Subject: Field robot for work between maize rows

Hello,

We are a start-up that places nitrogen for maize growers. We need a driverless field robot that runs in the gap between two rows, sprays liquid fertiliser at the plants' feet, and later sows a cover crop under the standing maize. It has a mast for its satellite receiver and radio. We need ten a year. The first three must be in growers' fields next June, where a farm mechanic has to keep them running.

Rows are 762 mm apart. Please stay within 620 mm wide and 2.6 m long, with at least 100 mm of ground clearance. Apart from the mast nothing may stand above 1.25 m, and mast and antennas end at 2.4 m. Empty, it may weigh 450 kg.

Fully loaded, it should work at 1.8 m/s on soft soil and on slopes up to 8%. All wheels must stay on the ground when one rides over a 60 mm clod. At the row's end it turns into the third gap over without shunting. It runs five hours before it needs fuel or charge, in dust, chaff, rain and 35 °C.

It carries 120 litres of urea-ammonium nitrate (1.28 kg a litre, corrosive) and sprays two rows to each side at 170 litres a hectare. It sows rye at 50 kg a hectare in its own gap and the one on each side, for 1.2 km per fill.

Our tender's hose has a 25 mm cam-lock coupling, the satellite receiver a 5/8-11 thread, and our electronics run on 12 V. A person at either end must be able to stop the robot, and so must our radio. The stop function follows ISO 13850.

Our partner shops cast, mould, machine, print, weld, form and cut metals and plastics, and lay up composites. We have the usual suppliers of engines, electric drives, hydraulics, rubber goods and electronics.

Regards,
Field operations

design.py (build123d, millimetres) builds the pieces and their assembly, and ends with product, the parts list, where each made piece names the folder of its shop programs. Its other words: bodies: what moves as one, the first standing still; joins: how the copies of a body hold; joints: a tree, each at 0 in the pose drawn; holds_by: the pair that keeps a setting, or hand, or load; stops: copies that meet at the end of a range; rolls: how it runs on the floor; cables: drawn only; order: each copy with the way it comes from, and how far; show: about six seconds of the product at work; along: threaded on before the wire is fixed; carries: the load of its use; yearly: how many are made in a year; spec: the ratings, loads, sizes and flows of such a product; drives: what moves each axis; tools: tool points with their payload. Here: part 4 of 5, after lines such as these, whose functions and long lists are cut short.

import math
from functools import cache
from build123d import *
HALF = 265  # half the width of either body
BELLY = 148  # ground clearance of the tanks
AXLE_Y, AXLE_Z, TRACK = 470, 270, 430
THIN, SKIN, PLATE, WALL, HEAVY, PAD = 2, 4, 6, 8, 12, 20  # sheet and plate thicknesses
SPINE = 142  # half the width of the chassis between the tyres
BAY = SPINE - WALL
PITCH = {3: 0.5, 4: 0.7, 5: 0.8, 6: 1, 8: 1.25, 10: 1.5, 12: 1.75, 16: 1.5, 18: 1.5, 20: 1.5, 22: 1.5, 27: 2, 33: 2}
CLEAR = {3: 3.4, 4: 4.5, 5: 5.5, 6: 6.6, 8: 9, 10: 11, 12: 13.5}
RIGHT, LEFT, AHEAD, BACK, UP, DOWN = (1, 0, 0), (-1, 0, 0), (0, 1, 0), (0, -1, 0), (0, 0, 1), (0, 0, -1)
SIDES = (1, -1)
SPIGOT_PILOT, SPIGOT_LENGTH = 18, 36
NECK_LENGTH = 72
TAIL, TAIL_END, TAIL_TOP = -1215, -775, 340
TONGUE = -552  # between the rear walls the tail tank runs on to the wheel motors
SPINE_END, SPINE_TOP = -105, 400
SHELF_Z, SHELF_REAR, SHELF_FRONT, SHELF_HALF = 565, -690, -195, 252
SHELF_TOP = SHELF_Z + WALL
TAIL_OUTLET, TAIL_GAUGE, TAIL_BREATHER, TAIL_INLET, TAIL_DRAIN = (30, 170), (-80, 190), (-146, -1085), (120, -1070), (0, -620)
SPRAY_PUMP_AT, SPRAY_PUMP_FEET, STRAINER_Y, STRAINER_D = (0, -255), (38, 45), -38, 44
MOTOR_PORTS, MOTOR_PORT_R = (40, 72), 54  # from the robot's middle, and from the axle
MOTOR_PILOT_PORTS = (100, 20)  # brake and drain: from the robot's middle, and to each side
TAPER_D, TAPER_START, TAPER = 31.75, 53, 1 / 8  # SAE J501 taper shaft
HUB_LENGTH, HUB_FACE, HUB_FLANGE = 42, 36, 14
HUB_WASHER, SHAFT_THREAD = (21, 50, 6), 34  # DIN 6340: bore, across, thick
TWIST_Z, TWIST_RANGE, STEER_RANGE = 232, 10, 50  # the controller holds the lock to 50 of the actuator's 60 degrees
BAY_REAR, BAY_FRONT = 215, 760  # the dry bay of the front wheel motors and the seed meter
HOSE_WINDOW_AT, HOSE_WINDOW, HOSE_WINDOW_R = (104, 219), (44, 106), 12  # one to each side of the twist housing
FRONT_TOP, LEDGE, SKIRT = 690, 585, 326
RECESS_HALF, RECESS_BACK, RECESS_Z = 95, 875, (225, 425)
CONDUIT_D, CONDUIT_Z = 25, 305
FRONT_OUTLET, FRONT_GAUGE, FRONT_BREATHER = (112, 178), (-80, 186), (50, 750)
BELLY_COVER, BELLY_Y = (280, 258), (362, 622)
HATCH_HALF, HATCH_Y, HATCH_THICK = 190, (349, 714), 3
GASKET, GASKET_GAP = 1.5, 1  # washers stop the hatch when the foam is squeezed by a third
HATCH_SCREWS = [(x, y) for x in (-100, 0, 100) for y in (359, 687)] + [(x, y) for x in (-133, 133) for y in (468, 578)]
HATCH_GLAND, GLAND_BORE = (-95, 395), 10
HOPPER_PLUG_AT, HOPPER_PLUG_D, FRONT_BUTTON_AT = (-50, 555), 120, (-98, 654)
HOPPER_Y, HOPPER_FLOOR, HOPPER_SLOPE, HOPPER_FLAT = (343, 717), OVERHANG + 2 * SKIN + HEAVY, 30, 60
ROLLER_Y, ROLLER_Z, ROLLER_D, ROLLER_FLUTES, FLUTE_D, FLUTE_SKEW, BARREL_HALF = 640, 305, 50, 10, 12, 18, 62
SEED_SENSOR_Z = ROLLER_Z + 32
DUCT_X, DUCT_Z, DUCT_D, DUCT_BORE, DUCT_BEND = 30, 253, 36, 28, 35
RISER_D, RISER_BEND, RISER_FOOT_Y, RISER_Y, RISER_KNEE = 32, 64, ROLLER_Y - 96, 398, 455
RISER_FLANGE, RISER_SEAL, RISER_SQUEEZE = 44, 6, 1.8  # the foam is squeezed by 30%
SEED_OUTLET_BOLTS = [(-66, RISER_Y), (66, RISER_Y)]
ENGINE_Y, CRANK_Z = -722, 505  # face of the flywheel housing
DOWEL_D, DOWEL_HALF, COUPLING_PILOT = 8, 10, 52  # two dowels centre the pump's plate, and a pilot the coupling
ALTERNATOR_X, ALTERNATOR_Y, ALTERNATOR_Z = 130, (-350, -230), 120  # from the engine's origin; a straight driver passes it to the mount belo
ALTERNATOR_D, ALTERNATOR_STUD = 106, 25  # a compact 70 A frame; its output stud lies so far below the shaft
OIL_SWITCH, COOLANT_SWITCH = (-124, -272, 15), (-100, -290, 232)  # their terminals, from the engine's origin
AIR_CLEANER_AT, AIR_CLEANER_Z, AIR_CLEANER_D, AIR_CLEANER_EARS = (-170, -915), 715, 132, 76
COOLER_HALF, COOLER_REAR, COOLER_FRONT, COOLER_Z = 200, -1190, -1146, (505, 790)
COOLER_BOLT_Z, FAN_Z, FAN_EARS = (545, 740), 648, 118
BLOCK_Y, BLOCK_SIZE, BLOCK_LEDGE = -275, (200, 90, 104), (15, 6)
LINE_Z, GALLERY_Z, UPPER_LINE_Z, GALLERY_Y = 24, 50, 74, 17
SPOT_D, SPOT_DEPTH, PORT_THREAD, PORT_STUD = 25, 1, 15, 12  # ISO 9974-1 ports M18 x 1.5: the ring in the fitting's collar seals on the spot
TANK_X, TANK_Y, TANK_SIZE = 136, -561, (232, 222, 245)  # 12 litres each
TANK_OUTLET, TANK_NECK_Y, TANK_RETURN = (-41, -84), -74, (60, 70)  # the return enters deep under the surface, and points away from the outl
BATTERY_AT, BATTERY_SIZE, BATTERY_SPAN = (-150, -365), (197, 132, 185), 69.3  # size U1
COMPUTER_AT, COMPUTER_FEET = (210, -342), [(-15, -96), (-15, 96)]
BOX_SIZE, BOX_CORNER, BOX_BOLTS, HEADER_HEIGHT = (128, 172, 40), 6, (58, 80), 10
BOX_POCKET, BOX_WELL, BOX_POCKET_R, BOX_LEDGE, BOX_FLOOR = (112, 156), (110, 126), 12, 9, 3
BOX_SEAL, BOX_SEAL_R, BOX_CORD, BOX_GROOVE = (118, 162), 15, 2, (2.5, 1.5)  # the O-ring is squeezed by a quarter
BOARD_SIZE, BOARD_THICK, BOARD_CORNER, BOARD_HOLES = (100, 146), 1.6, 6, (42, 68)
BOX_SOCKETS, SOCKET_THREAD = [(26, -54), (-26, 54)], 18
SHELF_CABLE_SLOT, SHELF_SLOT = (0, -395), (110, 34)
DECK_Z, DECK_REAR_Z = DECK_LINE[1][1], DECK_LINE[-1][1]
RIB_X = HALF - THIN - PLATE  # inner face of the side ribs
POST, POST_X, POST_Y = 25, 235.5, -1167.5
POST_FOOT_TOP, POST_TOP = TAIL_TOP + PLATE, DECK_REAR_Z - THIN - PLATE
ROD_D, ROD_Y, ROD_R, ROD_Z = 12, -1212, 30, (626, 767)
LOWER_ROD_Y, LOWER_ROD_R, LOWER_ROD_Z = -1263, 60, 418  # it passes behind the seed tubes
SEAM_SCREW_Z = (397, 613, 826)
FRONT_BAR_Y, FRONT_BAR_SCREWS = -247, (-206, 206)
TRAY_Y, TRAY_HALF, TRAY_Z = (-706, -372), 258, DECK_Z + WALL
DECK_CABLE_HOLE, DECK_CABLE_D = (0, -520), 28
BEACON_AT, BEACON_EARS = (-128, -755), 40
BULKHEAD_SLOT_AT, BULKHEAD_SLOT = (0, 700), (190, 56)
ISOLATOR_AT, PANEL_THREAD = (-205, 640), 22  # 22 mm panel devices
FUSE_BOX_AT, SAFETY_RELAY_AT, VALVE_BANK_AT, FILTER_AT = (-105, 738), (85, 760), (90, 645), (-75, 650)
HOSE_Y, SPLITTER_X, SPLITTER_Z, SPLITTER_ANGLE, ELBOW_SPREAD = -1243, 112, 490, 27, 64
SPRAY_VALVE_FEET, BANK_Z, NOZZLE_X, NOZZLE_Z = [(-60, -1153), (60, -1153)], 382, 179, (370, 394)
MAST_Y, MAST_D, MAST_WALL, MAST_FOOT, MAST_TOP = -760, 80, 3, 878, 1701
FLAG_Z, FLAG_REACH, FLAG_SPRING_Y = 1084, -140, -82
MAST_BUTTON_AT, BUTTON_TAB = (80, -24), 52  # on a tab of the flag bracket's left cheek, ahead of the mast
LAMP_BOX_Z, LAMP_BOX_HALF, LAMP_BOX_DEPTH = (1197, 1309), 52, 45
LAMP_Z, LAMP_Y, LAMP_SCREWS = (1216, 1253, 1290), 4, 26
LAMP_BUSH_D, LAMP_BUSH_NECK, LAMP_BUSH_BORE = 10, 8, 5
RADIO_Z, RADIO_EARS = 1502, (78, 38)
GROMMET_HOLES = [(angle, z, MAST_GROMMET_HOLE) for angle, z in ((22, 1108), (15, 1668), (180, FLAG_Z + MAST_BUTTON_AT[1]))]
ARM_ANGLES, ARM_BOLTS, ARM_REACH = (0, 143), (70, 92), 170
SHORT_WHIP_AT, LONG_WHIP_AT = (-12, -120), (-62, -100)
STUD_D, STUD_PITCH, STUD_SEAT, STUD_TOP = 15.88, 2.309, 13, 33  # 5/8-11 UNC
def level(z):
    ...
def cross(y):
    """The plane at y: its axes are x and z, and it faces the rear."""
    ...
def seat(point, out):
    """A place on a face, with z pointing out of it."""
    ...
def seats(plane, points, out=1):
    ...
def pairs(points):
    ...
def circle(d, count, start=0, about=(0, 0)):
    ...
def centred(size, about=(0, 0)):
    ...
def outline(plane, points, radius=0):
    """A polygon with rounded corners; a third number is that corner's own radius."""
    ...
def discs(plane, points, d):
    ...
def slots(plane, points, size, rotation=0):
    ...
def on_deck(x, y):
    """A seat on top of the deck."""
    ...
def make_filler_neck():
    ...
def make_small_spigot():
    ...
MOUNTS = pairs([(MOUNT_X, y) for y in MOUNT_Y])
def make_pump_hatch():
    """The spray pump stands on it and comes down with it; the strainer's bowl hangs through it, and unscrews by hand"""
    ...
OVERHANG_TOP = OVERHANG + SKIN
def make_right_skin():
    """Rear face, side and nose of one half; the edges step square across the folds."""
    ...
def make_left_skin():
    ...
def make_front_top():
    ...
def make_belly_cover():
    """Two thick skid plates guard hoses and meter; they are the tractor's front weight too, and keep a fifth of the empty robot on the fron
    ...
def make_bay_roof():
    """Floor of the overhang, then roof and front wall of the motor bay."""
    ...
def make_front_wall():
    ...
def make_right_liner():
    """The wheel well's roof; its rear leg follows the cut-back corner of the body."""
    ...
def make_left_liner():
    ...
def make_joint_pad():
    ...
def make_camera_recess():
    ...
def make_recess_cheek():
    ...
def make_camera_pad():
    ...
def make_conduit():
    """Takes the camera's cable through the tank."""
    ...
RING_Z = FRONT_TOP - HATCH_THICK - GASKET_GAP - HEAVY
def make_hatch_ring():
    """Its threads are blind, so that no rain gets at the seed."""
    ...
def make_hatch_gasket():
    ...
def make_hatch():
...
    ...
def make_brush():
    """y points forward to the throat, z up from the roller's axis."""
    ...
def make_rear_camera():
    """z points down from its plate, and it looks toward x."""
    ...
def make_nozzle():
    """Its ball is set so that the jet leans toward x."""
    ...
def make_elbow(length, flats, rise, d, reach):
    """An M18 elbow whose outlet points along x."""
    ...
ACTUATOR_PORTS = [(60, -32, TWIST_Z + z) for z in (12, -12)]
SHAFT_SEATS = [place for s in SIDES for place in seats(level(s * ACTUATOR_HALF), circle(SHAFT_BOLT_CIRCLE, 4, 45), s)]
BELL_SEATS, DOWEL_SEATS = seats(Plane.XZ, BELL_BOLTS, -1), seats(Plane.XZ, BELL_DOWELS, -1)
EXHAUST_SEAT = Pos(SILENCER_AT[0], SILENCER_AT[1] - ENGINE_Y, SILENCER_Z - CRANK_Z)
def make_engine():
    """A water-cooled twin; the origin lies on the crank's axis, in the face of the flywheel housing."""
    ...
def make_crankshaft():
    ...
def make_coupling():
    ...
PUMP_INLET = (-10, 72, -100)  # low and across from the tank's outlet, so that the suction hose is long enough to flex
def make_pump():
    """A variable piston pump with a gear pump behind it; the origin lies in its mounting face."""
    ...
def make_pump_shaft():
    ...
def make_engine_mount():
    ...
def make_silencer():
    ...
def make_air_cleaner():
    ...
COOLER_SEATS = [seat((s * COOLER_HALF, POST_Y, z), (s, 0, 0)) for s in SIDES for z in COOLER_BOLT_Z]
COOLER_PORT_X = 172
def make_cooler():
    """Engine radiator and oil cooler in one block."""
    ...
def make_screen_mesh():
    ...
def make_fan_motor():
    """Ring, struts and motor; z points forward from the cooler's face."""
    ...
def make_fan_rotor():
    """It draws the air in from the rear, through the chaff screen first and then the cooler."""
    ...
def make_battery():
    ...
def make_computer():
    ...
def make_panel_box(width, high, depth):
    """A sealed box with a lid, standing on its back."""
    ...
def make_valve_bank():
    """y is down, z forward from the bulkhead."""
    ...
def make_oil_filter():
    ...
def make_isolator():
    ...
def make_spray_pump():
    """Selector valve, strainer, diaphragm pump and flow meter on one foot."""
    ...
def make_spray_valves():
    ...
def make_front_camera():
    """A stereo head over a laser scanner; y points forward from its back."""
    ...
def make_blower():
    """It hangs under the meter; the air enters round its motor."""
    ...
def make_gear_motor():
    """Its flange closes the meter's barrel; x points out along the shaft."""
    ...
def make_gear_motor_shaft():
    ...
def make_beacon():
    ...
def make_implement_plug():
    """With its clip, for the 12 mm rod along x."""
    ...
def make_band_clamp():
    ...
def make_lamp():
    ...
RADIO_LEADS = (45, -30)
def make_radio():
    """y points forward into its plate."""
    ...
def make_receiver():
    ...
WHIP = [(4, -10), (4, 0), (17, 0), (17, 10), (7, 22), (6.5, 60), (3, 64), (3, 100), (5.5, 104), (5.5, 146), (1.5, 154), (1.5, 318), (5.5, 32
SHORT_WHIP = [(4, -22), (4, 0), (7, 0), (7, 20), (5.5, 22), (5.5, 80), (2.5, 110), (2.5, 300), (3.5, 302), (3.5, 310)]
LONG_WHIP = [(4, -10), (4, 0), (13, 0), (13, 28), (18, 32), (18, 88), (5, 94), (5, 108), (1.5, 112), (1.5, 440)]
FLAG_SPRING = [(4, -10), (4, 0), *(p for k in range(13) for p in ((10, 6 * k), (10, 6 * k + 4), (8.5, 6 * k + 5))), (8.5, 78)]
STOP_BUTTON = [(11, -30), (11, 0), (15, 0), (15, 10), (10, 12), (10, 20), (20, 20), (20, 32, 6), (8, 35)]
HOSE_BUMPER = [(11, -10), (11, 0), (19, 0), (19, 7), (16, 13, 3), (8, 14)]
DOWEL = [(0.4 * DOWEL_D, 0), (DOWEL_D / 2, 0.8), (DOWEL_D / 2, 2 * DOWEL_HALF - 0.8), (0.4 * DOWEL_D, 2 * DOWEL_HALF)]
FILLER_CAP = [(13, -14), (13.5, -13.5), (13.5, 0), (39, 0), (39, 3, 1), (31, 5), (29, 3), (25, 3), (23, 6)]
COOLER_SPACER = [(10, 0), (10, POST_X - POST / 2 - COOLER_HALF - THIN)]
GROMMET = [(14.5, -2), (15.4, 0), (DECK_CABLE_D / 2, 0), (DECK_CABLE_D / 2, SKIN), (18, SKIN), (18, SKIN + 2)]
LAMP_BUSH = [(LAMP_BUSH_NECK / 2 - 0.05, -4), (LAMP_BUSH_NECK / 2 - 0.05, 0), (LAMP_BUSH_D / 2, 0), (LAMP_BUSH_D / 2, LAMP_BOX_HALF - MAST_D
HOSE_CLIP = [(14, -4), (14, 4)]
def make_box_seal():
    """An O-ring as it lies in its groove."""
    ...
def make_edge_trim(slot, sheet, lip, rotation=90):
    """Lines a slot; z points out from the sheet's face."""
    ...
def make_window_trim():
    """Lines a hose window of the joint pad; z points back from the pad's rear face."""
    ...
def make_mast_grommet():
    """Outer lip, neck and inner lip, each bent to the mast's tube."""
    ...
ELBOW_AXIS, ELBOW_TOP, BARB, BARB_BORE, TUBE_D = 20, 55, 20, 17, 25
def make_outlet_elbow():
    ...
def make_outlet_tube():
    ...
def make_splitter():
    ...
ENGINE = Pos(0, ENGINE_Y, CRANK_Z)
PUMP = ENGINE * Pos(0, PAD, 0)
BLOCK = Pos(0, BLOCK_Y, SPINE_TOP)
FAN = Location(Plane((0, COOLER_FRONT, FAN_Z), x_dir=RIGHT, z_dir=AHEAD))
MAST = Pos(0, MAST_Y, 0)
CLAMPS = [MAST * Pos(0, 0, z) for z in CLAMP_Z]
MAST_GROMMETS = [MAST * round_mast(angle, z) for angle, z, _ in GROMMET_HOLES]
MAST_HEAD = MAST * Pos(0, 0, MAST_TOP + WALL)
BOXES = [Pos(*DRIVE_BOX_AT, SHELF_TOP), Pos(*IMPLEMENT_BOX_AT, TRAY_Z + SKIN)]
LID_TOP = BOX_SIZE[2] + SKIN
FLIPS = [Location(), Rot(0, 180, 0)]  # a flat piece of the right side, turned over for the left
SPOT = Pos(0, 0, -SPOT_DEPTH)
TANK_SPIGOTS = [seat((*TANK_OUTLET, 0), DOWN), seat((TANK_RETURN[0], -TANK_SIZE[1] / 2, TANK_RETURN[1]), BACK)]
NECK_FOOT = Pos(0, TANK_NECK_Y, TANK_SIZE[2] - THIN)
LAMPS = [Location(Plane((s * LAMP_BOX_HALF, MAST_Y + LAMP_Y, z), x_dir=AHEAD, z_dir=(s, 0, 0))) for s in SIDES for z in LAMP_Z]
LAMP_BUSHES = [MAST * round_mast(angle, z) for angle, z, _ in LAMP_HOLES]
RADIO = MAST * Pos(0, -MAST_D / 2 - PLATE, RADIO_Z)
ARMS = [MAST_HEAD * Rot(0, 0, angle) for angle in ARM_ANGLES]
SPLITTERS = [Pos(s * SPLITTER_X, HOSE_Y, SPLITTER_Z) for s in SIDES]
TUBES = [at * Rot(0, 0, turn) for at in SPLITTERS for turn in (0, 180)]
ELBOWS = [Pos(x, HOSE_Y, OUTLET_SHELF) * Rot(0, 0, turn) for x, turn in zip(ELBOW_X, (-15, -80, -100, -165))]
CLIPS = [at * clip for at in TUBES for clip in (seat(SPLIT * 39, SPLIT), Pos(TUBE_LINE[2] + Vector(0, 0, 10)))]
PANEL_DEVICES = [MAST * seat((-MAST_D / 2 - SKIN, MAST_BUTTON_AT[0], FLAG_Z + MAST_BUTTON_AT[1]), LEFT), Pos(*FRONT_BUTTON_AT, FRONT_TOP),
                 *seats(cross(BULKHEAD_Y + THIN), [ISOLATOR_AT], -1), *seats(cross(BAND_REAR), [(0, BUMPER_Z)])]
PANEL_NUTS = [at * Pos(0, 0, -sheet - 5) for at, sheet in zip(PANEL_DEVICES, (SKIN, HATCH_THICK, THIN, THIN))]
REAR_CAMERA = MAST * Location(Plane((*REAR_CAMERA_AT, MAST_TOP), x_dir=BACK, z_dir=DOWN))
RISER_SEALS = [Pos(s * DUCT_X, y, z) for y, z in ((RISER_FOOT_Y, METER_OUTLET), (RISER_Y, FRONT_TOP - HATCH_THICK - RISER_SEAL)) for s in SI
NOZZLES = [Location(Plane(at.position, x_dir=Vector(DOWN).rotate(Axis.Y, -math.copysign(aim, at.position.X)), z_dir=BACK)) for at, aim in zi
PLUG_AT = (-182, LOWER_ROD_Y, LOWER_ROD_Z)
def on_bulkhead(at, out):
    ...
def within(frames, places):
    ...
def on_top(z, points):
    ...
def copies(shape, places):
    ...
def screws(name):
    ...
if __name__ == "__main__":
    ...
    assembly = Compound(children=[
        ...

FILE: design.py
        Location() * make_bay_roof(),  # Bay roof-1
        *copies(make_front_wall(), [Pos(BAY, 0, 0), Pos(-SPINE, 0, 0)]),  # Front wall
        Pos(0, BAY_REAR, 0) * make_joint_pad(),  # Joint pad-1
        *copies(make_window_trim(), [Location(Plane((x, BAY_REAR, z), x_dir=RIGHT, z_dir=BACK)) for x, z in pairs([HOSE_WINDOW_AT])]),  # Window trim
        Location() * make_right_liner(),  # Right liner-1
        Location() * make_left_liner(),  # Left liner-1
        Location() * make_right_skin(),  # Right skin-1
        Location() * make_left_skin(),  # Left skin-1
        Location() * make_front_top(),  # Front top-1
        Location() * make_camera_recess(),  # Camera recess-1
        *copies(make_recess_cheek(), [Pos(RECESS_HALF, 0, 0), Pos(-RECESS_HALF - SKIN, 0, 0)]),  # Recess cheek
        Pos(0, RECESS_BACK, 0) * make_camera_pad(),  # Camera pad-1
        seat((0, BAY_FRONT - 2, CONDUIT_Z), AHEAD) * make_conduit(),  # Conduit-1
        Pos(0, RECESS_BACK + WALL, 0) * make_front_camera(),  # Front camera-1
        *copies(make_belly_cover(), [Pos(0, y, BELLY) for y in BELLY_Y]),  # Belly cover
        Pos(0, 0, RING_Z) * make_hatch_ring(),  # Hatch ring-1
        *copies(make_seed_riser(), [Pos(s * DUCT_X, 0, 0) for s in SIDES]),  # Seed riser
        Pos(0, 0, OVERHANG_TOP) * make_seeder_pad(),  # Seeder pad-1
        Location() * make_meter_housing(),  # Meter housing-1
        Pos(0, ROLLER_Y, ROLLER_Z) * make_brush(),  # Brush-1
        SEED_SENSOR * make_fitting(12, 14, 14, 4, [(6, 30), (3, 36)]),  # Seed sensor-1
        Location(Plane((-BARREL_HALF, ROLLER_Y, ROLLER_Z), x_dir=DOWN, z_dir=RIGHT)) * make_seed_roller(),  # Seed roller-1
        Pos(BARREL_HALF, ROLLER_Y, ROLLER_Z) * make_gear_motor(),  # Gear motor-1
        Pos(BARREL_HALF, ROLLER_Y, ROLLER_Z) * make_gear_motor_shaft(),  # Gear motor shaft-1
        Location() * make_blower(),  # Blower-1
        Location() * make_hopper(),  # Hopper-1
        *copies(make_hopper_cheek(), [Pos(0, sum(HOPPER_Y) / 2, 0) * Rot(0, 0, turn) for turn in (0, 180)]),  # Hopper cheek
        *copies(make_revolved([(RISER_FLANGE / 2, 0), (RISER_FLANGE / 2, RISER_SEAL)], DUCT_BORE), RISER_SEALS),  # Riser seal
        Pos(0, 0, RING_Z + HEAVY) * make_hatch_gasket(),  # Hatch gasket-1
        *copies(make_revolved([(5, 0), (5, GASKET_GAP)], 5.3), on_top(RING_Z + HEAVY, HATCH_SCREWS)),  # Hatch washer
        Pos(0, 0, FRONT_TOP - HATCH_THICK) * make_hatch(),  # Hatch-1
        Pos(0, RISER_Y, FRONT_TOP) * make_seed_outlet(),  # Seed outlet-1
        *copies(make_lock_nut(4, 7, 3.2, 5), seats(level(FRONT_TOP - HATCH_THICK), SEED_OUTLET_BOLTS, -1)),  # Seed outlet nut
        Pos(*HATCH_GLAND, FRONT_TOP) * make_gland(),  # Hatch gland-1
        Pos(*HATCH_GLAND, FRONT_TOP - HATCH_THICK - 5) * make_nut(16, 20, 5),  # Gland nut-1
        Pos(*HOPPER_PLUG_AT, FRONT_TOP) * make_hopper_plug(),  # Hopper plug-1
        Pos(0, 0, BELLY) * make_pump_hatch(),  # Pump hatch-1
        Pos(*SPRAY_PUMP_AT, BELLY) * make_spray_pump(),  # Spray pump-1
        BLOCK * make_valve_block(),  # Valve block-1
        *copies(make_port_fitting(9, [(8, 21)]), [BLOCK * at * SPOT for at in LINE_PORTS]),  # Hose adaptor
        *copies(make_port_fitting(7, []), [BLOCK * at * SPOT for at in GALLERY_PORTS]),  # Gallery plug
        *copies(make_cartridge([(8, 14)]), [BLOCK * at * SPOT for at in DIVIDER_PORTS]),  # Flow divider
        *copies(make_cartridge([(8, 26)]), [BLOCK * at * SPOT for at in LIMITER_PORTS]),  # Flow valve
        *copies(make_hose_elbow(), [BLOCK * at * SPOT * Rot(0, 0, -90) for at in FEED_PORTS]),  # Hose elbow
        *copies(make_engine_mount(), on_top(TAIL_TOP, MOUNTS)),  # Engine mount
        ENGINE * make_engine(),  # Engine-1
        ENGINE * make_crankshaft(),  # Crankshaft-1
        ENGINE * make_coupling(),  # Coupling-1
        *copies(make_revolved(DOWEL), [ENGINE * at * Pos(0, 0, -DOWEL_HALF) for at in DOWEL_SEATS]),  # Bell dowel
        PUMP * Location(Plane.XZ) * make_pump_plate(),  # Pump plate-1
        PUMP * make_pump(),  # Pump-1
        PUMP * make_pump_shaft(),  # Pump shaft-1
        ENGINE * EXHAUST_SEAT * make_silencer(),  # Silencer-1
        Pos(*AIR_CLEANER_AT, AIR_CLEANER_Z) * make_air_cleaner(),  # Air cleaner-1
        Pos(0, TAIL, TAIL_TOP) * make_tail_angle(),  # Tail angle-1
        Location() * make_spray_valves(),  # Spray valves-1
        *copies(make_nozzle(), NOZZLES),  # Nozzle
        Pos(0, 0, SHELF_Z) * make_shelf(),  # Shelf-1
        Pos(*SHELF_CABLE_SLOT, SHELF_TOP) * make_edge_trim(SHELF_SLOT, WALL, 4),  # Shelf trim-1
        Pos(0, 0, SHELF_TOP) * make_cable_duct(),  # Cable duct-1
        *copies(make_tank_base(), TANKS),  # Tank base
        *copies(make_tank_wrapper(), TANKS),  # Tank wrapper
        *copies(make_tank_end(), TANKS),  # Tank end
        *copies(make_tank_lid(), within(TANKS, [Pos(0, 0, TANK_SIZE[2] - THIN)])),  # Tank lid
        *copies(make_filler_neck(), within(TANKS, [NECK_FOOT])),  # Filler neck
        *copies(make_small_spigot(), within(TANKS[1:], TANK_SPIGOTS) + [Pos(*TAIL_INLET, TAIL_TOP)]),  # Small spigot
        *copies(make_revolved(FILLER_CAP), within(TANKS, [NECK_FOOT * Pos(0, 0, NECK_LENGTH)])),  # Filler cap
        Pos(*BATTERY_AT, SHELF_TOP) * make_battery(),  # Battery-1
        Pos(*BATTERY_AT, SHELF_TOP + BATTERY_SIZE[2]) * make_battery_bar(),  # Battery bar-1
        *copies(make_lock_nut(6, 10, 5.2, 7), on_top(SHELF_TOP + BATTERY_SIZE[2] + SKIN, BATTERY_RODS) + seats(level(SHELF_Z), BATTERY_RODS, -1)),  # Battery nut
        Pos(*COMPUTER_AT, SHELF_TOP) * make_computer(),  # Computer-1
        *copies(make_controller_box(), BOXES),  # Controller box
        *copies(make_controller_board(), within(BOXES, [Pos(0, 0, BOX_LEDGE)])),  # Controller board
        *copies(make_box_seal(), within(BOXES, [Pos(0, 0, BOX_SIZE[2] - BOX_GROOVE[1] + BOX_CORD / 2)])),  # Box seal
        *copies(make_box_lid(), within(BOXES, [Pos(0, 0, LID_TOP - SKIN)])),  # Box lid
        *copies(make_elbow(SKIN, 20, 11, 13, 26), within(BOXES, [Pos(*p, LID_TOP) * Rot(0, 0, 180) for p in BOX_SOCKETS])),  # Box socket
        *copies(make_guard_post(), [Pos(POST_X, POST_Y, 0), Pos(-POST_X, POST_Y, 0) * Rot(0, 0, 180)]),  # Guard post
        *copies(make_post_foot(), within([Pos(0, 0, TAIL_TOP + PLATE / 2)], FLIPS)),  # Post foot
        Pos(0, 0, POST_TOP) * make_crown_plate(),  # Crown plate-1
        Location() * make_guard_band(),  # Guard band-1
        *copies(make_guard_rod(), [Pos(0, 0, z) for z in ROD_Z]),  # Guard rod
        Pos(0, 0, LOWER_ROD_Z) * make_lower_rod(),  # Lower rod-1
        *copies(make_panel_lug(), [Pos(0, 0, z) * flip for flip in FLIPS for z in SEAM_SCREW_Z]),  # Panel lug
        *copies(make_side_rib(), [Pos(RIB_X, 0, 0), Pos(-RIB_X - PLATE, 0, 0)]),  # Side rib
        *copies(make_rib_foot(), within([Pos(0, 0, TAIL_TOP + PLATE / 2)], FLIPS)),  # Rib foot
        Location() * make_mast_beam(),  # Mast beam-1
        MAST * Pos(0, 0, MAST_FOOT) * make_mast_spigot(),  # Mast spigot-1
        on_deck(0, FRONT_BAR_Y) * Pos(0, 0, -THIN) * make_front_bar(),  # Front bar-1
        Location() * make_bulkhead(),  # Bulkhead-1
        on_bulkhead(BULKHEAD_SLOT_AT, AHEAD) * make_edge_trim(BULKHEAD_SLOT, THIN, 8),  # Edge trim-1
        on_bulkhead(FUSE_BOX_AT, BACK) * make_panel_box(120, 100, 45),  # Fuse box-1
        on_bulkhead(SAFETY_RELAY_AT, BACK) * make_panel_box(80, 80, 45),  # Safety relay-1
        on_bulkhead(VALVE_BANK_AT, AHEAD) * make_valve_bank(),  # Valve bank-1
        on_bulkhead(FILTER_AT, AHEAD) * make_oil_filter(),  # Oil filter-1
        *copies(make_revolved(STOP_BUTTON), PANEL_DEVICES[:2]),  # Stop button
        PANEL_DEVICES[2] * make_isolator(),  # Isolator-1
        PANEL_DEVICES[3] * make_revolved(HOSE_BUMPER),  # Hose bumper-1
        REAR_CAMERA * make_rear_camera(),  # Rear camera-1
        *copies(make_nut(PANEL_THREAD, 27, 5), PANEL_NUTS),  # Panel nut
        Location() * make_cooler(),  # Cooler-1
        Pos(0, COOLER_REAR, sum(COOLER_Z) / 2) * make_screen_mesh(),  # Screen mesh-1
        Location() * make_screen_frame(),  # Screen frame-1
        *copies(make_revolved(COOLER_SPACER, CLEAR[6]), within(COOLER_SEATS, [Pos(0, 0, THIN)])),  # Cooler spacer
        FAN * make_fan_motor(),  # Fan motor-1
        FAN * make_fan_rotor(),  # Fan rotor-1
        Location() * make_deck(),  # Deck-1
        *copies(make_louvre(), LOUVRES),  # Louvre
        Pos(0, 0, DECK_Z) * make_tray_bar(),  # Tray bar-1
        Pos(0, 0, TRAY_Z) * make_tray(),  # Tray-1
        Pos(*DECK_CABLE_HOLE, TRAY_Z) * make_revolved(GROMMET, DECK_CABLE_D - 6),  # Grommet-1
        Pos(*BEACON_AT, DECK_Z) * make_beacon_guard(),  # Beacon guard-1
        Pos(*BEACON_AT, DECK_Z + SKIN) * make_beacon(),  # Beacon-1
        Location() * make_right_rear_panel(),  # Right rear panel-1
        Location() * make_left_rear_panel(),  # Left rear panel-1
        *copies(make_front_panel(), [Pos(HALF - THIN, 0, 0), Pos(-HALF, 0, 0)]),  # Front panel
        Location() * make_outlet_plate(),  # Outlet plate-1
        *copies(make_outlet_elbow(), ELBOWS),  # Outlet elbow
        *copies(make_outlet_tube(), TUBES),  # Outlet tube
        *copies(make_revolved(HOSE_CLIP, TUBE_D), CLIPS),  # Hose clip
        *copies(make_splitter(), SPLITTERS),  # Splitter
        Pos(*PLUG_AT) * make_implement_plug(),  # Implement plug-1
        MAST * make_mast_tube(),  # Mast tube-1
        *copies(make_mast_grommet(), MAST_GROMMETS),  # Mast grommet
        *copies(make_band_clamp(), CLAMPS),  # Band clamp
        MAST * Pos(MAST_D / 2, 0, FLAG_Z) * make_flag_cheek(),  # Flag cheek-1
        MAST * Pos(-MAST_D / 2 - SKIN, 0, FLAG_Z) * make_button_cheek(),  # Button cheek-1
        MAST * Pos(0, 0, FLAG_Z) * make_flag_shelf(),  # Flag shelf-1
        MAST * Pos(0, FLAG_SPRING_Y, FLAG_Z + WALL) * make_revolved(FLAG_SPRING),  # Flag spring-1

        *copies(make_lamp_plate(), [MAST * Pos(0, 0, z) for z in (LAMP_BOX_Z[0] - SKIN, LAMP_BOX_Z[1])]),  # Lamp plate
        MAST * make_lamp_box(),  # Lamp box-1
        MAST * Pos(0, LAMP_BOX_DEPTH, 0) * make_lamp_box_front(),  # Lamp box front-1
        *copies(make_revolved(LAMP_BUSH, LAMP_BUSH_BORE), LAMP_BUSHES),  # Lamp bush
        *copies(make_lamp(), LAMPS),  # Lamp
        RADIO * Pos(0, PLATE, 0) * make_radio_plate(),  # Radio plate-1
        RADIO * make_radio(),  # Radio-1
        MAST * Pos(0, 0, MAST_TOP) * make_antenna_plate(),  # Antenna plate-1
        MAST_HEAD * make_antenna_stud(),  # Antenna stud-1
        MAST_HEAD * Pos(0, 0, STUD_SEAT) * make_receiver(),  # Satellite receiver-1
        *copies(make_antenna_arm(), ARMS),  # Antenna arm
        *copies(make_revolved(WHIP), within(ARMS, [Pos(ARM_REACH, 0, WALL)])),  # Whip
        MAST_HEAD * Pos(*SHORT_WHIP_AT) * make_revolved(SHORT_WHIP),  # Short whip-1
        MAST_HEAD * Pos(*LONG_WHIP_AT) * make_revolved(LONG_WHIP),  # Long whip-1
        *screws("Motor screw"),  # Motor screw
        *screws("Wheel bolt"),  # Wheel bolt
        *screws("Housing screw"),  # Housing screw
        *screws("Cap screw"),  # Cap screw
        *screws("Guide screw"),  # Guide screw
        *screws("Foot screw"),  # Foot screw
        *screws("Shaft screw"),  # Shaft screw
        *screws("Bracket screw"),  # Bracket screw
        *screws("Sensor screw"),  # Sensor screw
        *screws("Belly screw"),  # Belly screw
        *screws("Camera screw"),  # Camera screw
        *screws("Hatch screw"),  # Hatch screw
        *screws("Seed outlet screw"),  # Seed outlet screw
        *screws("Meter screw"),  # Meter screw
        *screws("Blower screw"),  # Blower screw
        *screws("Gear motor screw"),  # Gear motor screw
        *screws("Pump hatch screw"),  # Pump hatch screw
        *screws("Spray pump screw"),  # Spray pump screw
        *screws("Block screw"),  # Block screw
        *screws("Coupling screw"),  # Coupling screw
        *screws("Bell screw"),  # Bell screw
        *screws("Pump bolt"),  # Pump bolt
        *screws("Engine screw"),  # Engine screw
        *screws("Air cleaner screw"),  # Air cleaner screw
        *screws("Angle screw"),  # Angle screw
        *screws("Spray valve screw"),  # Spray valve screw
        *screws("Shelf screw"),  # Shelf screw
        *screws("Tank screw"),  # Tank screw
        *screws("Duct screw"),  # Duct screw
        *screws("Computer screw"),  # Computer screw
        *screws("Battery rod"),  # Battery rod
        *screws("Board screw"),  # Board screw
        *screws("Box screw"),  # Box screw
        *screws("Frame bolt"),  # Frame bolt
        *screws("Bulkhead screw"),  # Bulkhead screw
        *screws("Box mount screw"),  # Box mount screw
        *screws("Valve mount screw"),  # Valve mount screw
        *screws("Fan screw"),  # Fan screw
        *screws("Cooler screw"),  # Cooler screw
        *screws("Louvre screw"),  # Louvre screw
        *screws("Deck screw"),  # Deck screw
        *screws("Tray screw"),  # Tray screw
        *screws("Beacon screw"),  # Beacon screw
        *screws("Panel screw"),  # Panel screw
        *screws("Outlet bolt"),  # Outlet bolt
        *screws("Elbow screw"),  # Elbow screw
        *screws("Clamp screw"),  # Clamp screw
        *screws("Lamp screw"),  # Lamp screw
        *screws("Radio screw"),  # Radio screw
        *screws("Arm screw"),  # Arm screw
    ])


# ======================================================================== Hoses and cables
def run(d, finish, *stations):
    """A hose or cable along a line with bent corners; a body's name holds for the points after it."""
    body, line = "rear", []
    for station in stations:
        if isinstance(station, str):
            body = station
        else:
            line.append((body, Vector(station)))
    legs = [b - a for (_, a), (_, b) in zip(line, line[1:])]
    turns = [0, *(math.tan(math.radians(a.get_angle(b)) / 2) for a, b in zip(legs, legs[1:])), 0]
    radii = [min(4 * d, 0.98 * leg.length / max(a + b, 0.01)) for leg, a, b in zip(legs, turns, turns[1:])]
    through = [(line[0][0], line[0][1], legs[0])]
    for k, (body, corner) in enumerate(line[1:-1], 1):
        before, after, radius = legs[k - 1].normalized(), legs[k].normalized(), min(radii[k - 1], radii[k])
        through.append((body, corner - before * radius * turns[k], before))
        if turns[k] > 0.4:
            through.append((body, corner + (after - before).normalized() * radius * (math.hypot(1, turns[k]) - 1), before + after))
        through.append((body, corner + after * radius * turns[k], after))
    through.append((line[-1][0], line[-1][1], legs[-1]))
    apart = [a for a, b in zip(through, through[1:]) if (a[1] - b[1]).length > d / 2] + through[-1:]
    return {"d": d, "finish": finish, "through": [[body, [round(v, 1) for v in at], [round(v, 3) for v in way.normalized()]] for body, at, way in [through[0], *apart[1:]]]}


HOSE, LEAD, RED, SEED = "black rubber", "black plastic", "red plastic", "#33363d rubber"
LINE, FEED = SPINE_TOP + LINE_Z, SPINE_TOP + BLOCK_SIZE[2] - SPOT_DEPTH + 19
PORT_TOP, PORT_BACK = AXLE_Z + MOTOR_PORT_R - 1, AXLE_Y - MOTOR_PORT_R + 1
BRAKE_X, BRAKE_APART = MOTOR_PILOT_PORTS
RETURN_Z = SHELF_TOP + TANK_RETURN[1]
DRIVE_Z, IMPLEMENT_Z = (at.position.Z + LID_TOP + 11 for at in BOXES)
OUTPUTS, SUPPLY = (84, -398, DRIVE_Z), (32, -290, DRIVE_Z)  # the drive controller's two plugs
IMPLEMENT_SUPPLY, IMPLEMENT_OUTPUTS = (152, -520, IMPLEMENT_Z), (100, -412, IMPLEMENT_Z)
CHARGE_STUD = ENGINE.position + Vector(ALTERNATOR_X, ALTERNATOR_Y[1], ALTERNATOR_Z - ALTERNATOR_STUD)
SEED_START = [(s * DUCT_X, RISER_Y + SEED_OUTLET_END[0], FRONT_TOP + SEED_OUTLET_END[1]) for s in SIDES]


def over_pivot(crown, drop, window):
    """Over the pivot's axis at (x, z), so that steering bends it and hardly pulls; down beside the straddle at (x, y) in a slack loop,
    and forward through a window of the front motor bay at (x, z)."""
    return (crown[0], 0, crown[1]), "front", (*drop, crown[1] - 15), (*drop, 330), (window[0], 165, window[1]), (window[0], 272, window[1])


def up_the_mast(k, z):
    """From the computer along the duct between the tanks and up the mast to z; k is the lead's place in the bundle."""
    x, y = circle(40, 15, 90)[k]
    lane, start = 744 + 4 * k, -352 - 5 * k
    return (168, start, min(lane, 755)), (60, start, min(lane, 755)), (x * 0.7, start, lane), (x * 0.7, -690, lane), (x, MAST_Y + y, lane), (x, MAST_Y + y, z)


def through_deck(k):
    """Up through the tray's grommet; k is the lead's place round the thickest one."""
    x, y = circle(14, 6, 0, DECK_CABLE_HOLE)[k]
    return (x, y, 828), (x, y, 906)


def out_of_mast(hole, across=0, up=0):
    """Out through one of the mast's holes."""
    at = MAST * round_mast(*GROMMET_HOLES[hole][:2])
    out = Plane(at).z_dir
    middle = at.position + Vector(-out.Y, out.X) * across + Vector(0, 0, up)
    return middle - out * 45, middle + out * 22


def belt():
    turns = [((0, CRANK_Z, 54), a) for a in (126, 175, 224, 272, 320)] + [((ALTERNATOR_X, CRANK_Z + ALTERNATOR_Z, 32), a) for a in (-40, 16, 71, 126)]
    through = [["rear", [round(x + r * math.cos(math.radians(a)), 1), ENGINE_Y - 359, round(z + r * math.sin(math.radians(a)), 1)],
                [round(-math.sin(math.radians(a)), 3), 0, round(math.cos(math.radians(a)), 3)]] for (x, z, r), a in turns + turns[:1]]
    return {"d": 7.5, "finish": HOSE, "through": through}


def tie(section, d=3):
    """A cable tie along the edge of a sketch."""
    path, stations = section.wire(), [k / 12 for k in (*range(12), 0)]
    return {"d": d, "finish": LEAD, "through": [["rear", [round(v, 1) for v in path @ t], [round(v, 3) for v in path % t]] for t in stations]}


# Oil: the piston pump's closed loop feeds the valve block (58 l/min, 150 bar at most). On each side a divider gives the front and the rear motor
# the same flow at every speed, so a light wheel can't spin alone. The two sides differ freely in a turn, up to their limiters.
# The motors drain to the pump's case, and that to the cooler. The gear pump feeds the open-centre steering valve, and returns through filter and
# cooler to the tank. The charge pump's 20 bar holds the brakes off; with a dead engine the hand pump does, and the bypass valve lets the wheels turn.
HOSES = [
    run(20, HOSE, (54, -520, 496), (54, -425, 496), (30, -365, FEED), (30, -318, FEED)),
    run(20, HOSE, (-54, -520, 496), (-54, -410, 496), (0, -345, FEED), (0, -284, FEED)),
    *[run(14, HOSE, (x, -340, LINE), (x, -AXLE_Y, LINE), (x, -AXLE_Y, PORT_TOP)) for x in LINE_X],
    *[run(14, HOSE, (x, -210, SPINE_TOP + z), (x, -180, SPINE_TOP + z), *over_pivot((crown, 500), (lane, 80), (lane, 256)), (x, 372, AXLE_Z), (x, PORT_BACK, AXLE_Z))
      for x, z, crown, lane in zip(LINE_X, FRONT_LINE_Z, (-24, -8, 8, 24), (-115, -94, 94, 115))],
    run(25, HOSE, (95, -645, 537), (95, -645, 450), (50, -630, 405), (PUMP * Pos(PUMP_INLET)).position),
    run(12, HOSE, (40, -460, 525), (80, -460, 525), (80, -405, 535), (60, -340, 549), (60, -172, 549), (60, -172, 605)),
    run(8, HOSE, (68, -560, 533), (122, -560, 533), (122, -230, 533), (130, -172, 533), (130, -172, 605)),
    run(16, HOSE, (45, -175, 640), (-37, -175, 640)),
    # to the cooler and back, low down and 80 or more from the exhaust's heat shield
    run(16, HOSE, (-75, -150, 672), (-75, -150, 725), (0, -190, 725), (0, -725, 725), (236, -725, 720), (238, -790, 465), (238, -1060, 465), (238, -1096, 640),
        (COOLER_PORT_X, -1096, 690), (COOLER_PORT_X, COOLER_FRONT, 690)),
    run(25, HOSE, (COOLER_PORT_X, COOLER_FRONT, 545), (COOLER_PORT_X, -1095, 545), (208, -1020, 505), (208, -880, 505), (196, -755, RETURN_Z), (196, -708, RETURN_Z)),
    run(12, HOSE, (-68, -580, 468), (-114, -580, 468), (-114, -470, 505), (-100, -418, 545), (4, -418, 535), (4, -418, 690), (0, -470, 725)),
    # steering
    run(10, HOSE, (100, -172, 605), (100, -172, 475), (98, -86, 466), (98, -86, 290), (100, -38, TWIST_Z + 12), ACTUATOR_PORTS[0]),
    run(10, HOSE, (116, -172, 605), (116, -172, 470), (109, -86, 468), (112, -90, 270), (112, -38, TWIST_Z - 12), ACTUATOR_PORTS[1]),
    # brakes and case drains: to the right motor of each axle, and by a tee to the left one's own ports
    run(8, HOSE, (80, -172, 605), (80, -172, 549), (BRAKE_X, -330, 549), (BRAKE_X, BRAKE_APART - AXLE_Y, 549), (BRAKE_X, BRAKE_APART - AXLE_Y, AXLE_Z + 48)),
    run(8, HOSE, (92, -160, 620), (92, -128, 620), (80, -128, 460), *over_pivot((24, 462), (110, 60), (106, 238)), (BRAKE_X, 350, AXLE_Z - BRAKE_APART), (BRAKE_X, AXLE_Y - 48, AXLE_Z - BRAKE_APART)),
    run(8, HOSE, (68, -540, 480), (108, -540, 480), (BRAKE_X, -BRAKE_APART - AXLE_Y, 400), (BRAKE_X, -BRAKE_APART - AXLE_Y, AXLE_Z + 48)),
    run(8, HOSE, (68, -565, 465), (120, -565, 465), (120, -350, 415), (112, -200, 415), (86, -125, 446), *over_pivot((32, 450), (121, 54), (118, 238)), (120, 335, 245),
        (BRAKE_X, 370, AXLE_Z + BRAKE_APART), (BRAKE_X, AXLE_Y - 48, AXLE_Z + BRAKE_APART)),
    *[run(8, HOSE, (BRAKE_X, s * BRAKE_APART - AXLE_Y, 360), (-BRAKE_X, s * BRAKE_APART - AXLE_Y, 360), (-BRAKE_X, s * BRAKE_APART - AXLE_Y, AXLE_Z + 48)) for s in SIDES],
    *[run(8, HOSE, "front", (BRAKE_X, 390, AXLE_Z + s * BRAKE_APART), (-BRAKE_X, 390, AXLE_Z + s * BRAKE_APART), (-BRAKE_X, AXLE_Y - 48, AXLE_Z + s * BRAKE_APART)) for s in SIDES],
    # coolant, fuel, and the sump's capped drain hose, which swings out when the right rear panel is off
    run(26, HOSE, (-40, -1055, 802), (-40, COOLER_FRONT - 1, 802)),
    run(26, HOSE, (-105, -1067, 485), (-105, COOLER_FRONT - 1, 485)),
    run(12, HOSE, (-177, -645, 549), (-177, -645, 512), (-186, -780, 512), (-190, -900, 590), (-190, -970, 590), (-125, -970, 590)),
    run(12, HOSE, (-125, -950, 625), (-170, -950, 625), (-170, -800, 632), (-76, -735, RETURN_Z), (-76, -696, RETURN_Z)),
    run(14, HOSE, (118, -902, 359), (236, -902, 359), (236, -1080, 359)),
    # liquid: both tanks to the spray pump's selector, on to the valves, and from the third valve to the tail tank
    run(25, HOSE, (-62, -293, 220), (-62, -293, 290), (-110, -390, 325), (-120, -390, 463), (-120, -200, 445), (-94, -125, 458), *over_pivot((-44, 525), (-147, 80), (-104, 186)),
        (-104, 370, 180), (FRONT_OUTLET[0], 470, FRONT_OUTLET[1]), (FRONT_OUTLET[0], BAY_FRONT - SPIGOT_LENGTH, FRONT_OUTLET[1])),
    run(25, HOSE, (TAIL_OUTLET[0], TONGUE + SPIGOT_LENGTH, TAIL_OUTLET[1]), (TAIL_OUTLET[0], -480, TAIL_OUTLET[1]), (59, -425, 178), (TAIL_OUTLET[0], -370, TAIL_OUTLET[1]), (TAIL_OUTLET[0], -335, TAIL_OUTLET[1])),
    run(12, HOSE, (20, -293, 288), (20, -293, 370), (0, -380, 376), (0, -550, 376), (-112, -680, 351), (-112, -1050, 351), (-112, -1110, BANK_Z), (-112, -1163, BANK_Z)),
    run(12, HOSE, (TAIL_INLET[0], -1179, BANK_Z + 22), (TAIL_INLET[0], -1179, 442), (*TAIL_INLET, 442), (*TAIL_INLET, TAIL_TOP + 24)),
    # seed: from the hatch over the joint and the deck to the splitters
    run(44, SEED, "front", SEED_START[0], (30, 248, 762), "rear", (88, -20, 850), (66, -240, 905), (28, -470, 948), (-68, -690, 992), (-68, -990, 1002), (-40, HOSE_Y - 6, 895),
        (12, HOSE_Y - 2, 760), (SPLITTER_X, HOSE_Y, 572), (SPLITTER_X, HOSE_Y, SPLITTER_Z + 40)),
    run(44, SEED, "front", SEED_START[1], (-30, 248, 762), "rear", (40, -20, 850), (20, -240, 905), (-20, -460, 945), (-114, -680, 988), (-114, -995, 1026), (-122, HOSE_Y, 905),
        (-124, HOSE_Y, 730), (-SPLITTER_X, HOSE_Y, 620), (-SPLITTER_X, HOSE_Y, SPLITTER_Z + 40)),
    belt(),
]

# Rails, all 12 V from the battery (35 Ah) and the engine's alternator (70 A); each branch has its fuse in the fuse box:
#   charge, 100 A: alternator, 16 mm2 cable, fuse box stud; back through the earth cable and the engine block
#   start, 150 A: battery, isolator, fuse box stud, starter; back through the engine block and the earth cable. A strap bonds engine to chassis.
#   steady, 10 A: fuse box to the computer, which feeds both cameras, radio, receiver and the mast's lamps
#   switched, 20 A: fuse box, safety relay, both controllers. Either stop button, the radio stop or the computer's watchdog opens the relay, which
#     centres the pump, sets the brakes, shuts steering and spray valves, stops the seeder and drops the fuel solenoid. The watchdog trips when
#     wheel speeds or steering angle stray from the command, as they would if an output stuck.
#     On the engine, two switches lie in series with the fuel solenoid: one opens under 0.5 bar of oil, and is bridged while the starter turns; one opens at 110 C.
#   by relays in the fuse box: starter solenoid 25 A, glow plugs 20 A, fan 7 A, and the blower, 18 A, whose relay hangs on the switched rail
# Each black lead holds its own return core, which ends on the fuse box's earth bar; that has its cable to the battery's minus.
# Drive controller, outputs: pump forward and reverse, steer left and right, brake release, fuel solenoid, beacon, and the relays
#   of starter, glow plugs and fan; inputs: the wheel speed of each side, steering angle, two tank levels, engine.
# Implement controller, outputs: gear motor, blower speed, spray pump (two outputs side by side), tank selector, left nozzles,
#   right nozzles, tail filling; inputs: flow meter, seed level. Each controller has its CAN lead from the computer.
# The tail tank is pumped full from the front tank and sprayed empty first, so that the nose is never light.
# The controller ramps speed at 0.15 g, and holds the lock to 30 degrees where the inertial unit reads a slope of over 5 degrees.
# Elsewhere it holds the lock to 50 degrees, and everywhere the speed in reverse to 0.2 m/s.
# At the row's end the computer turns into the fourth gap for spraying, and into the third for sowing.
CABLES = [
    run(9, RED, (-76, -325, 772), (-76, -325, 812), (-205, -290, 812), (-205, -290, 640), (-205, -258, 640)),
    run(9, RED, (-194, -250, 640), (-130, -250, 640), (-130, -250, 690)),
    run(9, RED, (-47, -245, 700), (-8, -245, 700), (-8, -310, 660), (-8, -750, 660), (-128, -750, 660), (-128, -840, 660), (-128, -840, 572)),
    run(9, LEAD, (-76, -405, 772), (-76, -405, 808), (9, -405, 808), (9, -450, 700), (9, -740, 655), (9, -790, 655)),
    run(8, LEAD, (-76, -405, 772), (-76, -405, 796), (-120, -380, 796), (-120, -310, 778), (-120, -273, 778)),
    run(6, LEAD, (-150, -811, 380), (-150, -811, 405), (-235, -842, 400), (-235, -842, POST_FOOT_TOP + 5.3)),
    run(8, RED, CHARGE_STUD, CHARGE_STUD + Vector(0, 22, 0), (ALTERNATOR_X, -885, 570), (ALTERNATOR_X, -800, 580), (120, -745, 625), (60, -745, 644), (-10, -722, 644),
        (-10, -445, 648), (-36, -420, 648), (-36, -280, 648), (-100, -262, 648), (-100, -255, 690)),
    run(6, LEAD, (-47, -250, 745), (-12, -250, 745), (-12, -300, 740), (168, -300, 740)),
    run(6, LEAD, (-47, -243, 778), (47, -243, 778)),
    run(6, LEAD, (60, -250, 722), (60, -250, 680), (5, -290, 670), (5, -290, DRIVE_Z), SUPPLY),
    run(7, LEAD, (85, -273, 760), (85, -330, 790), (0, -440, 828), (*DECK_CABLE_HOLE, 828), (*DECK_CABLE_HOLE, 912), (70, -520, IMPLEMENT_Z), IMPLEMENT_SUPPLY),
    # CAN bus and watchdog
    run(5, LEAD, (168, -320, 660), (8, -320, 660), (8, -290, DRIVE_Z), SUPPLY),
    run(5, LEAD, (168, -335, 750), (120, -335, 750), (90, -360, 800), (10, -450, 828), *through_deck(0), (80, -520, IMPLEMENT_Z), IMPLEMENT_SUPPLY),
    run(4, LEAD, (168, -266, 755), (125, -266, 755)),
    # stop buttons
    run(4, LEAD, (60, -273, 790), (60, -330, 796), (10, -380, 796), *up_the_mast(13, 1035)[2:], *out_of_mast(2), (6, MAST_Y + MAST_BUTTON_AT[0], 1060), (-14, MAST_Y + MAST_BUTTON_AT[0], 1060)),
    run(5, LEAD, (105, -273, 790), (105, -330, 812), (16, -455, 834), *through_deck(1), (70, -470, 896), (76, -380, 900), (100, -250, 905), (120, -20, 825), "front", (-40, 250, 725), (-95, 300, 760),
        (*HATCH_GLAND, 760), (*HATCH_GLAND, FRONT_TOP + 25)),
    run(5, LEAD, "front", (*HATCH_GLAND, FRONT_TOP - 8), (*HATCH_GLAND, 662), (-114, 450, 664), (-114, 610, 664), (*FRONT_BUTTON_AT, 636), (*FRONT_BUTTON_AT, FRONT_TOP - 30)),
    # relays in the fuse box
    run(6, LEAD, (-47, -255, 762), (-14, -262, 755), (-12, -440, 692), (-12, -755, 692), (-50, -790, 700), (-50, -814, 700)),
    run(5, LEAD, (-47, -255, 732), (-12, -262, 725), (-12, -440, 708), (-12, -730, 708), (-208, -740, 665), (-208, -1097, 665), (-37, -1097, FAN_Z + 14)),
    run(8, LEAD, (-70, -250, 690), (-70, -262, 620), (-16, -262, 620), (-16, -160, 620), (-14, -160, 456), *over_pivot((-16, 462), (-110, 58), (-104, 228)), (-88, 400, 206), (-70, 560, 206),
        (-55, ROLLER_Y, 172), (-22, ROLLER_Y, 172)),
    # drive controller
    run(5, LEAD, OUTPUTS, (-2, -398, DRIVE_Z), (-2, -330, 660), (-15, -255, 718), (-47, -250, 718)),
    run(6, LEAD, OUTPUTS, (-6, -398, DRIVE_Z), (-6, -398, 545), (-84, -430, 520), (-84, -490, 510), (-84, -534, 510)),
    run(6, LEAD, OUTPUTS, (14, -398, DRIVE_Z), (14, -370, 677), (14, -192, 677), (38, -192, 677)),
    run(8, LEAD, OUTPUTS, (0, -398, DRIVE_Z), (0, -440, 682), (0, -755, 682), (-100, -790, 682), (-100, -990, 682), (-100, -990, 640)),
    run(4, LEAD, ENGINE.position + OIL_SWITCH, (-145, -994, 520), (-145, -994, 570), (-125, -994, 570)),
    run(4, LEAD, ENGINE.position + COOLANT_SWITCH, (-116, -1012, 737), (-116, -1012, 640)),
    run(5, LEAD, OUTPUTS, (10, -398, DRIVE_Z), (10, -405, 440), (24, -AXLE_Y, 400), (24, -AXLE_Y, AXLE_Z + 49)),
    run(5, LEAD, OUTPUTS, (6, -398, DRIVE_Z), (6, -360, 655), (3, -150, 660), (3, -150, 470), *over_pivot((-2, 472), (-90, 68), (-92, 228)), (-60, 345, 230), (-24, 375, AXLE_Z), (-24, AXLE_Y - 49, AXLE_Z)),
    run(4, LEAD, OUTPUTS, (0, -398, DRIVE_Z), (0, -187, 618), (0, -187, 410), (0, -70, 410), (0, -45, 392), (0, -15, 392)),
    run(4, LEAD, OUTPUTS, (-11, -398, DRIVE_Z), (-11, -408, 590), (-12, -408, TAIL_GAUGE[1]), (TAIL_GAUGE[0], -460, TAIL_GAUGE[1]), (TAIL_GAUGE[0], TONGUE + 45, TAIL_GAUGE[1])),
    run(4, LEAD, OUTPUTS, (-2, -398, DRIVE_Z), (-2, -360, 655), (-3, -150, 660), (-3, -150, 456), *over_pivot((-8, 456), (-100, 60), (-92, 212)), (-78, 400, 200), (-80, 560, 198),
        (FRONT_GAUGE[0], 680, FRONT_GAUGE[1]), (FRONT_GAUGE[0], BAY_FRONT - 45, FRONT_GAUGE[1])),
    run(4, LEAD, OUTPUTS, (-5, -398, DRIVE_Z), (-26, -430, 700), (-26, -440, 828), *through_deck(3), (-88, -690, 895), (-105, -731, 895)),
    run(6, LEAD, (-156, -1276, 444), (-100, -1276, 418), (-35, -1276, 425), (-45, -1276, 468), (-150, -1268, 475), (-112, -1272, 430), (-112, -1179, 430), (-79, -1179, 425)),
    *[run(7, LEAD, (at * Pos(*p, LID_TOP - SKIN)).position, (at * Pos(*p, BOX_LEDGE + BOARD_THICK + HEADER_HEIGHT)).position) for at in BOXES for p in BOX_SOCKETS],
    # implement controller: spray pump, spray valves, and the gear motor, at whose plug the leads of seed sensor and blower speed branch off
    run(6, LEAD, IMPLEMENT_OUTPUTS, (72, -412, IMPLEMENT_Z), (68, -450, 906), *through_deck(2)[::-1], (-18, -446, 828), (-22, -425, 660), (-8, -382, 610), (-12, -382, 230), (-20, -345, 230), (-20, -313, 230)),
    run(6, LEAD, IMPLEMENT_OUTPUTS, (72, -412, IMPLEMENT_Z), (70, -500, 906), *through_deck(5)[::-1], (4, -640, 814), (0, -700, 812), (-24, -740, 812), (-228, -735, 790), (-228, -760, 640), (-228, -1080, 440), (-62, -1130, 420), (-62, -1163, 420)),
    run(6, LEAD, IMPLEMENT_OUTPUTS, (72, -412, IMPLEMENT_Z), (62, -545, 906), *through_deck(4)[::-1], (-34, -436, 832), (-32, -425, 690), (-12, -300, 684), (-10, -140, 684), (-10, -140, 446),
        *over_pivot((-24, 448), (-118, 48), (-116, 242)), (-100, 400, 208), (-100, 690, 208), (-60, 745, 250), (82, 745, 276), (82, 719, 276)),
    run(4, LEAD, "front", (82, 719, 286), (82, 735, 286), (70, 735, SEED_SENSOR_Z), (0, 735, SEED_SENSOR_Z), (0, 706, SEED_SENSOR_Z)),
    run(4, LEAD, "front", (76, 719, 276), (76, 730, 276), (70, 730, 176), (60, ROLLER_Y, 176), (22, ROLLER_Y, 176)),
    # computer
    run(6, LEAD, (168, -282, 700), (20, -282, 700), (20, -150, 700), (12, -150, 460), *over_pivot((10, 462), (97, 64), (96, 220)), (88, 400, 208), (88, 732, 208), (0, 732, CONDUIT_Z),
        (0, RECESS_BACK + WALL, CONDUIT_Z)),
    run(3, LEAD, *up_the_mast(14, 1610), *out_of_mast(1, 0, -5), (28, -838, 1688), (36, -855, 1686)),
    *[run(5, LEAD, *up_the_mast(k, 1060), *out_of_mast(0, s * 3), (s * 3, -822, 1180), (s * 3, -822, 1285), (s * RADIO_LEADS[0], -836, 1350), (s * RADIO_LEADS[0], -836, RADIO_Z - 125))
      for k, s in ((0, 1), (1, -1))],
    *[run(3, LEAD, *up_the_mast(2 + k, 1150), (0, MAST_Y, z), (at.position.X, MAST_Y, z)) for k, (at, z) in enumerate(zip(LAMPS, LAMP_Z * 2))],
    run(5, "#f2b01e plastic", *up_the_mast(8, 1610), *out_of_mast(1, -4, -3), (-20, -850, 1640), (-100, -862, 1685), (-104, -860, 1745), (-80, -860, 1745)),
    run(4, "light grey plastic", *up_the_mast(9, 1610), *out_of_mast(1, 0, 4), (5, -862, 1655), (-12, -880, 1662), (-12, -880, MAST_TOP + WALL - 22)),
    run(4, LEAD, *up_the_mast(10, 1610), *out_of_mast(1, 4, -3), (70, -825, 1650), (150, MAST_Y, 1690), (ARM_REACH, MAST_Y, 1690), (ARM_REACH, MAST_Y, 1707)),
    run(4, LEAD, *up_the_mast(11, 1610), *out_of_mast(1, -5, 3), (-70, -825, 1650), (-120, -700, 1680), (-136, -658, 1685), (-136, -658, 1707)),
    run(4, LEAD, *up_the_mast(12, 1610), *out_of_mast(1, 5, 3), (100, -850, 1680), (98, -838, 1738), (66, -813, 1738)),
    # ties: on the mast, on the left guard post, and round the seed hoses
    tie(discs(level(1017), [(0, MAST_Y)], MAST_D + 4), 4),
    *[tie(outline(level(z), centred((POST + 3, POST + 3), (-POST_X, POST_Y)), POST_CORNER + 1.5)) for z in (594, 656, 754)],
    *[tie(discs(level(SPLITTER_Z + 44), [(s * SPLITTER_X, HOSE_Y)], 47)) for s in SIDES],
    *[tie(discs(Plane((x, HOSE_Y, 612), z_dir=way), [(0, 0)], 47)) for x, way in ((91, (-0.47, 0, 0.88)), (-SPLITTER_X, UP))],
    tie(slots(Plane((-89, -1043, 991), x_dir=RIGHT, z_dir=(0, -0.92, -0.39)), [(0, 0)], (104, 47), -22)),
    tie(slots(cross(-380), [(16, 931)], (96, 47))),
]


# ======================================================================== Product
AL, AL_BAR, STEEL, S355 = "aluminium 5052-H32", "aluminium 6061-T6", "mild steel S235", "structural steel S355"
YELLOW, GREY, BLACK = "#f5a80f paint", "#4b5257 paint", "#1c1e21 paint"
DARK, SILVER, IRON = "#25282d plastic", "stainless steel", "#2e3034 paint"

# The made pieces, by material and finish.
MADE = {
    (AL, YELLOW): """Rear floor, Pump hatch, Tail shell, Tail wall, Tongue wall, Tail lid, Bearer, Baffle, Rear wall, Motor pad, Fender, Spine wall, Actuator pad, Spine cover, Front floor, Bay roof,
        Front wall, Joint pad, Twist stop, Right liner, Left liner, Right skin, Left skin, Front top, Camera recess, Recess cheek, Camera pad, Hatch ring,
        Hopper, Hopper cheek, Seeder pad, Hatch, Flag cheek, Button cheek, Flag shelf, Lamp plate, Lamp box, Lamp box front, Radio plate, Antenna plate, Antenna arm""",
    (AL_BAR, YELLOW): "Shelf rail, Belly rail, Tank boss, Fill boss, Conduit, Seed riser, Mast tube, Antenna stud",
    (AL, "aluminium"): "Sensor bracket, Pump plate, Shelf, Tank base, Tank wrapper, Tank end, Tank lid",
    (AL_BAR, "aluminium"): "Hose spigot, Small spigot, Filler neck, Twist housing, Valve block, Tail angle",
    (AL, GREY): "Tray, Deck, Right rear panel, Left rear panel, Front panel",
    (AL, BLACK): "Tray bar, Beacon guard, Box lid, Battery bar, Hose guide",
    (AL_BAR, BLACK): "Controller box",
    (AL, "#1f4e5f paint"): "Screen frame",
    (STEEL, YELLOW): "Guard post, Post foot, Crown plate, Guard band, Panel lug, Side rib, Rib foot, Mast beam, Mast spigot, Front bar, Bulkhead, Belly cover",
    (S355, YELLOW): "Guard rod, Lower rod",
    (S355, IRON): "Twist spindle, Upper arm, Lower arm, Straddle web, Straddle back, Straddle rib",
    (S355, "zinc steel"): "Spindle cap",
    ("steel C45", "#77736f paint"): "Hub",
    ("phosphor bronze", "bronze"): "Twist bush",
    ("stainless steel 304", "#6c7680 paint"): "Outlet plate",
    ("PA12", DARK): "Meter housing, Seed roller, Seed outlet, Cable duct",
    ("PA12", "#343b47 plastic"): "Louvre",
    ("foam", "black rubber"): "Hatch gasket",  # closed-cell EPDM
    ("stainless steel 304", SILVER): "Arm shim",
    ("FR4", "green plastic"): "Controller board",
}


def listed(names):
    return [name.strip() for name in names.split(",")]


def thread(places, d, depth, male=False, pitch=None):
    """Threads that run from the seats down into them."""
    return [{"male": male, "d": d, "pitch": pitch or PITCH[d], "from": list(at.position), "to": list((at * Pos(0, 0, -depth)).position)} for at in places]


def stud(d, length):
    return thread([Location()], d, length, male=True)


def unit(name, finish, material, grams, threads=()):
    return {"bought": name, "finish": finish, "material": material, "grams": grams, **({"threads": list(threads)} if threads else {})}


MOTOR = "orbital wheel motor 200 cm3, 150 bar, with spring brake and Hall speed sensor"
WHEEL = "wheel 4.00 x 12 with 5-12 lug tyre"
ACTUATOR = "helical hydraulic rotary actuator 930 N m at 210 bar, 120 degrees, with load-holding valves"
DIESEL = ("water-cooled two-cylinder diesel engine 479 cm3, 9.7 kW at 3600 rpm, with starter motor, glow plugs, fuel filter, 70 A alternator with regulator, belt guard, heat shield "
          "and shutdown on low oil pressure or hot coolant")
TANDEM = "variable piston pump 16 cm3 with 12 V control, charge pump, 150 bar relief valves, bypass valve and 4 cm3 gear pump, SAE A"
WORM = "worm gear motor 12 V 25 W, 40 rpm"
AXIAL = "axial puller fan with sealed motor 12 V 80 W, 260 mm"
CAM_LOCK = "cam-lock adaptor 25 mm with strainer and dust cap, M33x2 with O-ring"
BOUGHT = {
    "Wheel motor": unit(MOTOR, IRON, "cast iron", 9600),
    "Motor shaft": unit(MOTOR, "steel", "steel", 1200, thread([Pos(0, 0, TAPER_START + HUB_LENGTH - 1 + SHAFT_THREAD)], 20, SHAFT_THREAD, male=True)),
    "Hub washer": unit("hardened clamping washer DIN 6340, 21 x 50 x 6", "zinc steel", "steel", 76),
    "Hub nut": {"bought": "ISO10511 M20x1.5"},
    "Rim": unit(WHEEL, "#85817f paint", "steel", 3800),
    "Tyre": unit(WHEEL, "#35353a rubber", "rubber", 5600),
    "Steering actuator": unit(ACTUATOR, IRON, "ductile iron", 9000),
    "Actuator shaft": unit(ACTUATOR, "steel", "steel", 5200, thread(SHAFT_SEATS, 12, 22)),
    "Angle sensor": unit("contactless absolute angle sensor 12 V, IP67", DARK, "plastic", 60),
    "Sensor magnet": unit("magnet holder M6 for an angle sensor", SILVER, "stainless steel", 70, stud(6, 10)),
    "Tank plug": unit("breather plug M27x2 with float valve and O-ring", DARK, "PP", 20, stud(27, 14)),
    "Relief plug": unit("drain plug M27x2 with O-ring and a 0.1 bar relief valve, 20 l/min", SILVER, "stainless steel", 110, stud(27, 14)),
    "Drain plug": unit("drain plug M27x2 with O-ring", SILVER, "stainless steel", 110, stud(27, 14)),
    "Fill coupling": unit(CAM_LOCK, DARK, "PP", 35, stud(33, 16)),
    "Fill cap": unit(CAM_LOCK, DARK, "PP", 70),
    "Level sensor": unit("hydrostatic level sensor 12 V, M27x2", SILVER, "stainless steel", 160, stud(27, 14)),
    "Front camera": unit("stereo camera with laser scanner 12 V 20 W", DARK, "aluminium", 2200),
    "Gear motor": unit(WORM, "zinc steel", "steel", 340),
    "Gear motor shaft": unit(WORM, "steel", "steel", 20),
    "Blower": unit("brushless radial blower 12 V 220 W, 1.6 m3/min at 3.5 kPa", DARK, "plastic", 700),
    "Hatch gland": {"bought": "GLAND M16"},
    "Gland nut": unit("lock nut M16x1.5", DARK, "PA6", 2, thread([Pos(0, 0, 5)], 16, 5)),
    "Hatch washer": {"bought": "ISO7089 M5"},
    "Seed outlet nut": {"bought": "ISO10511 M4"},
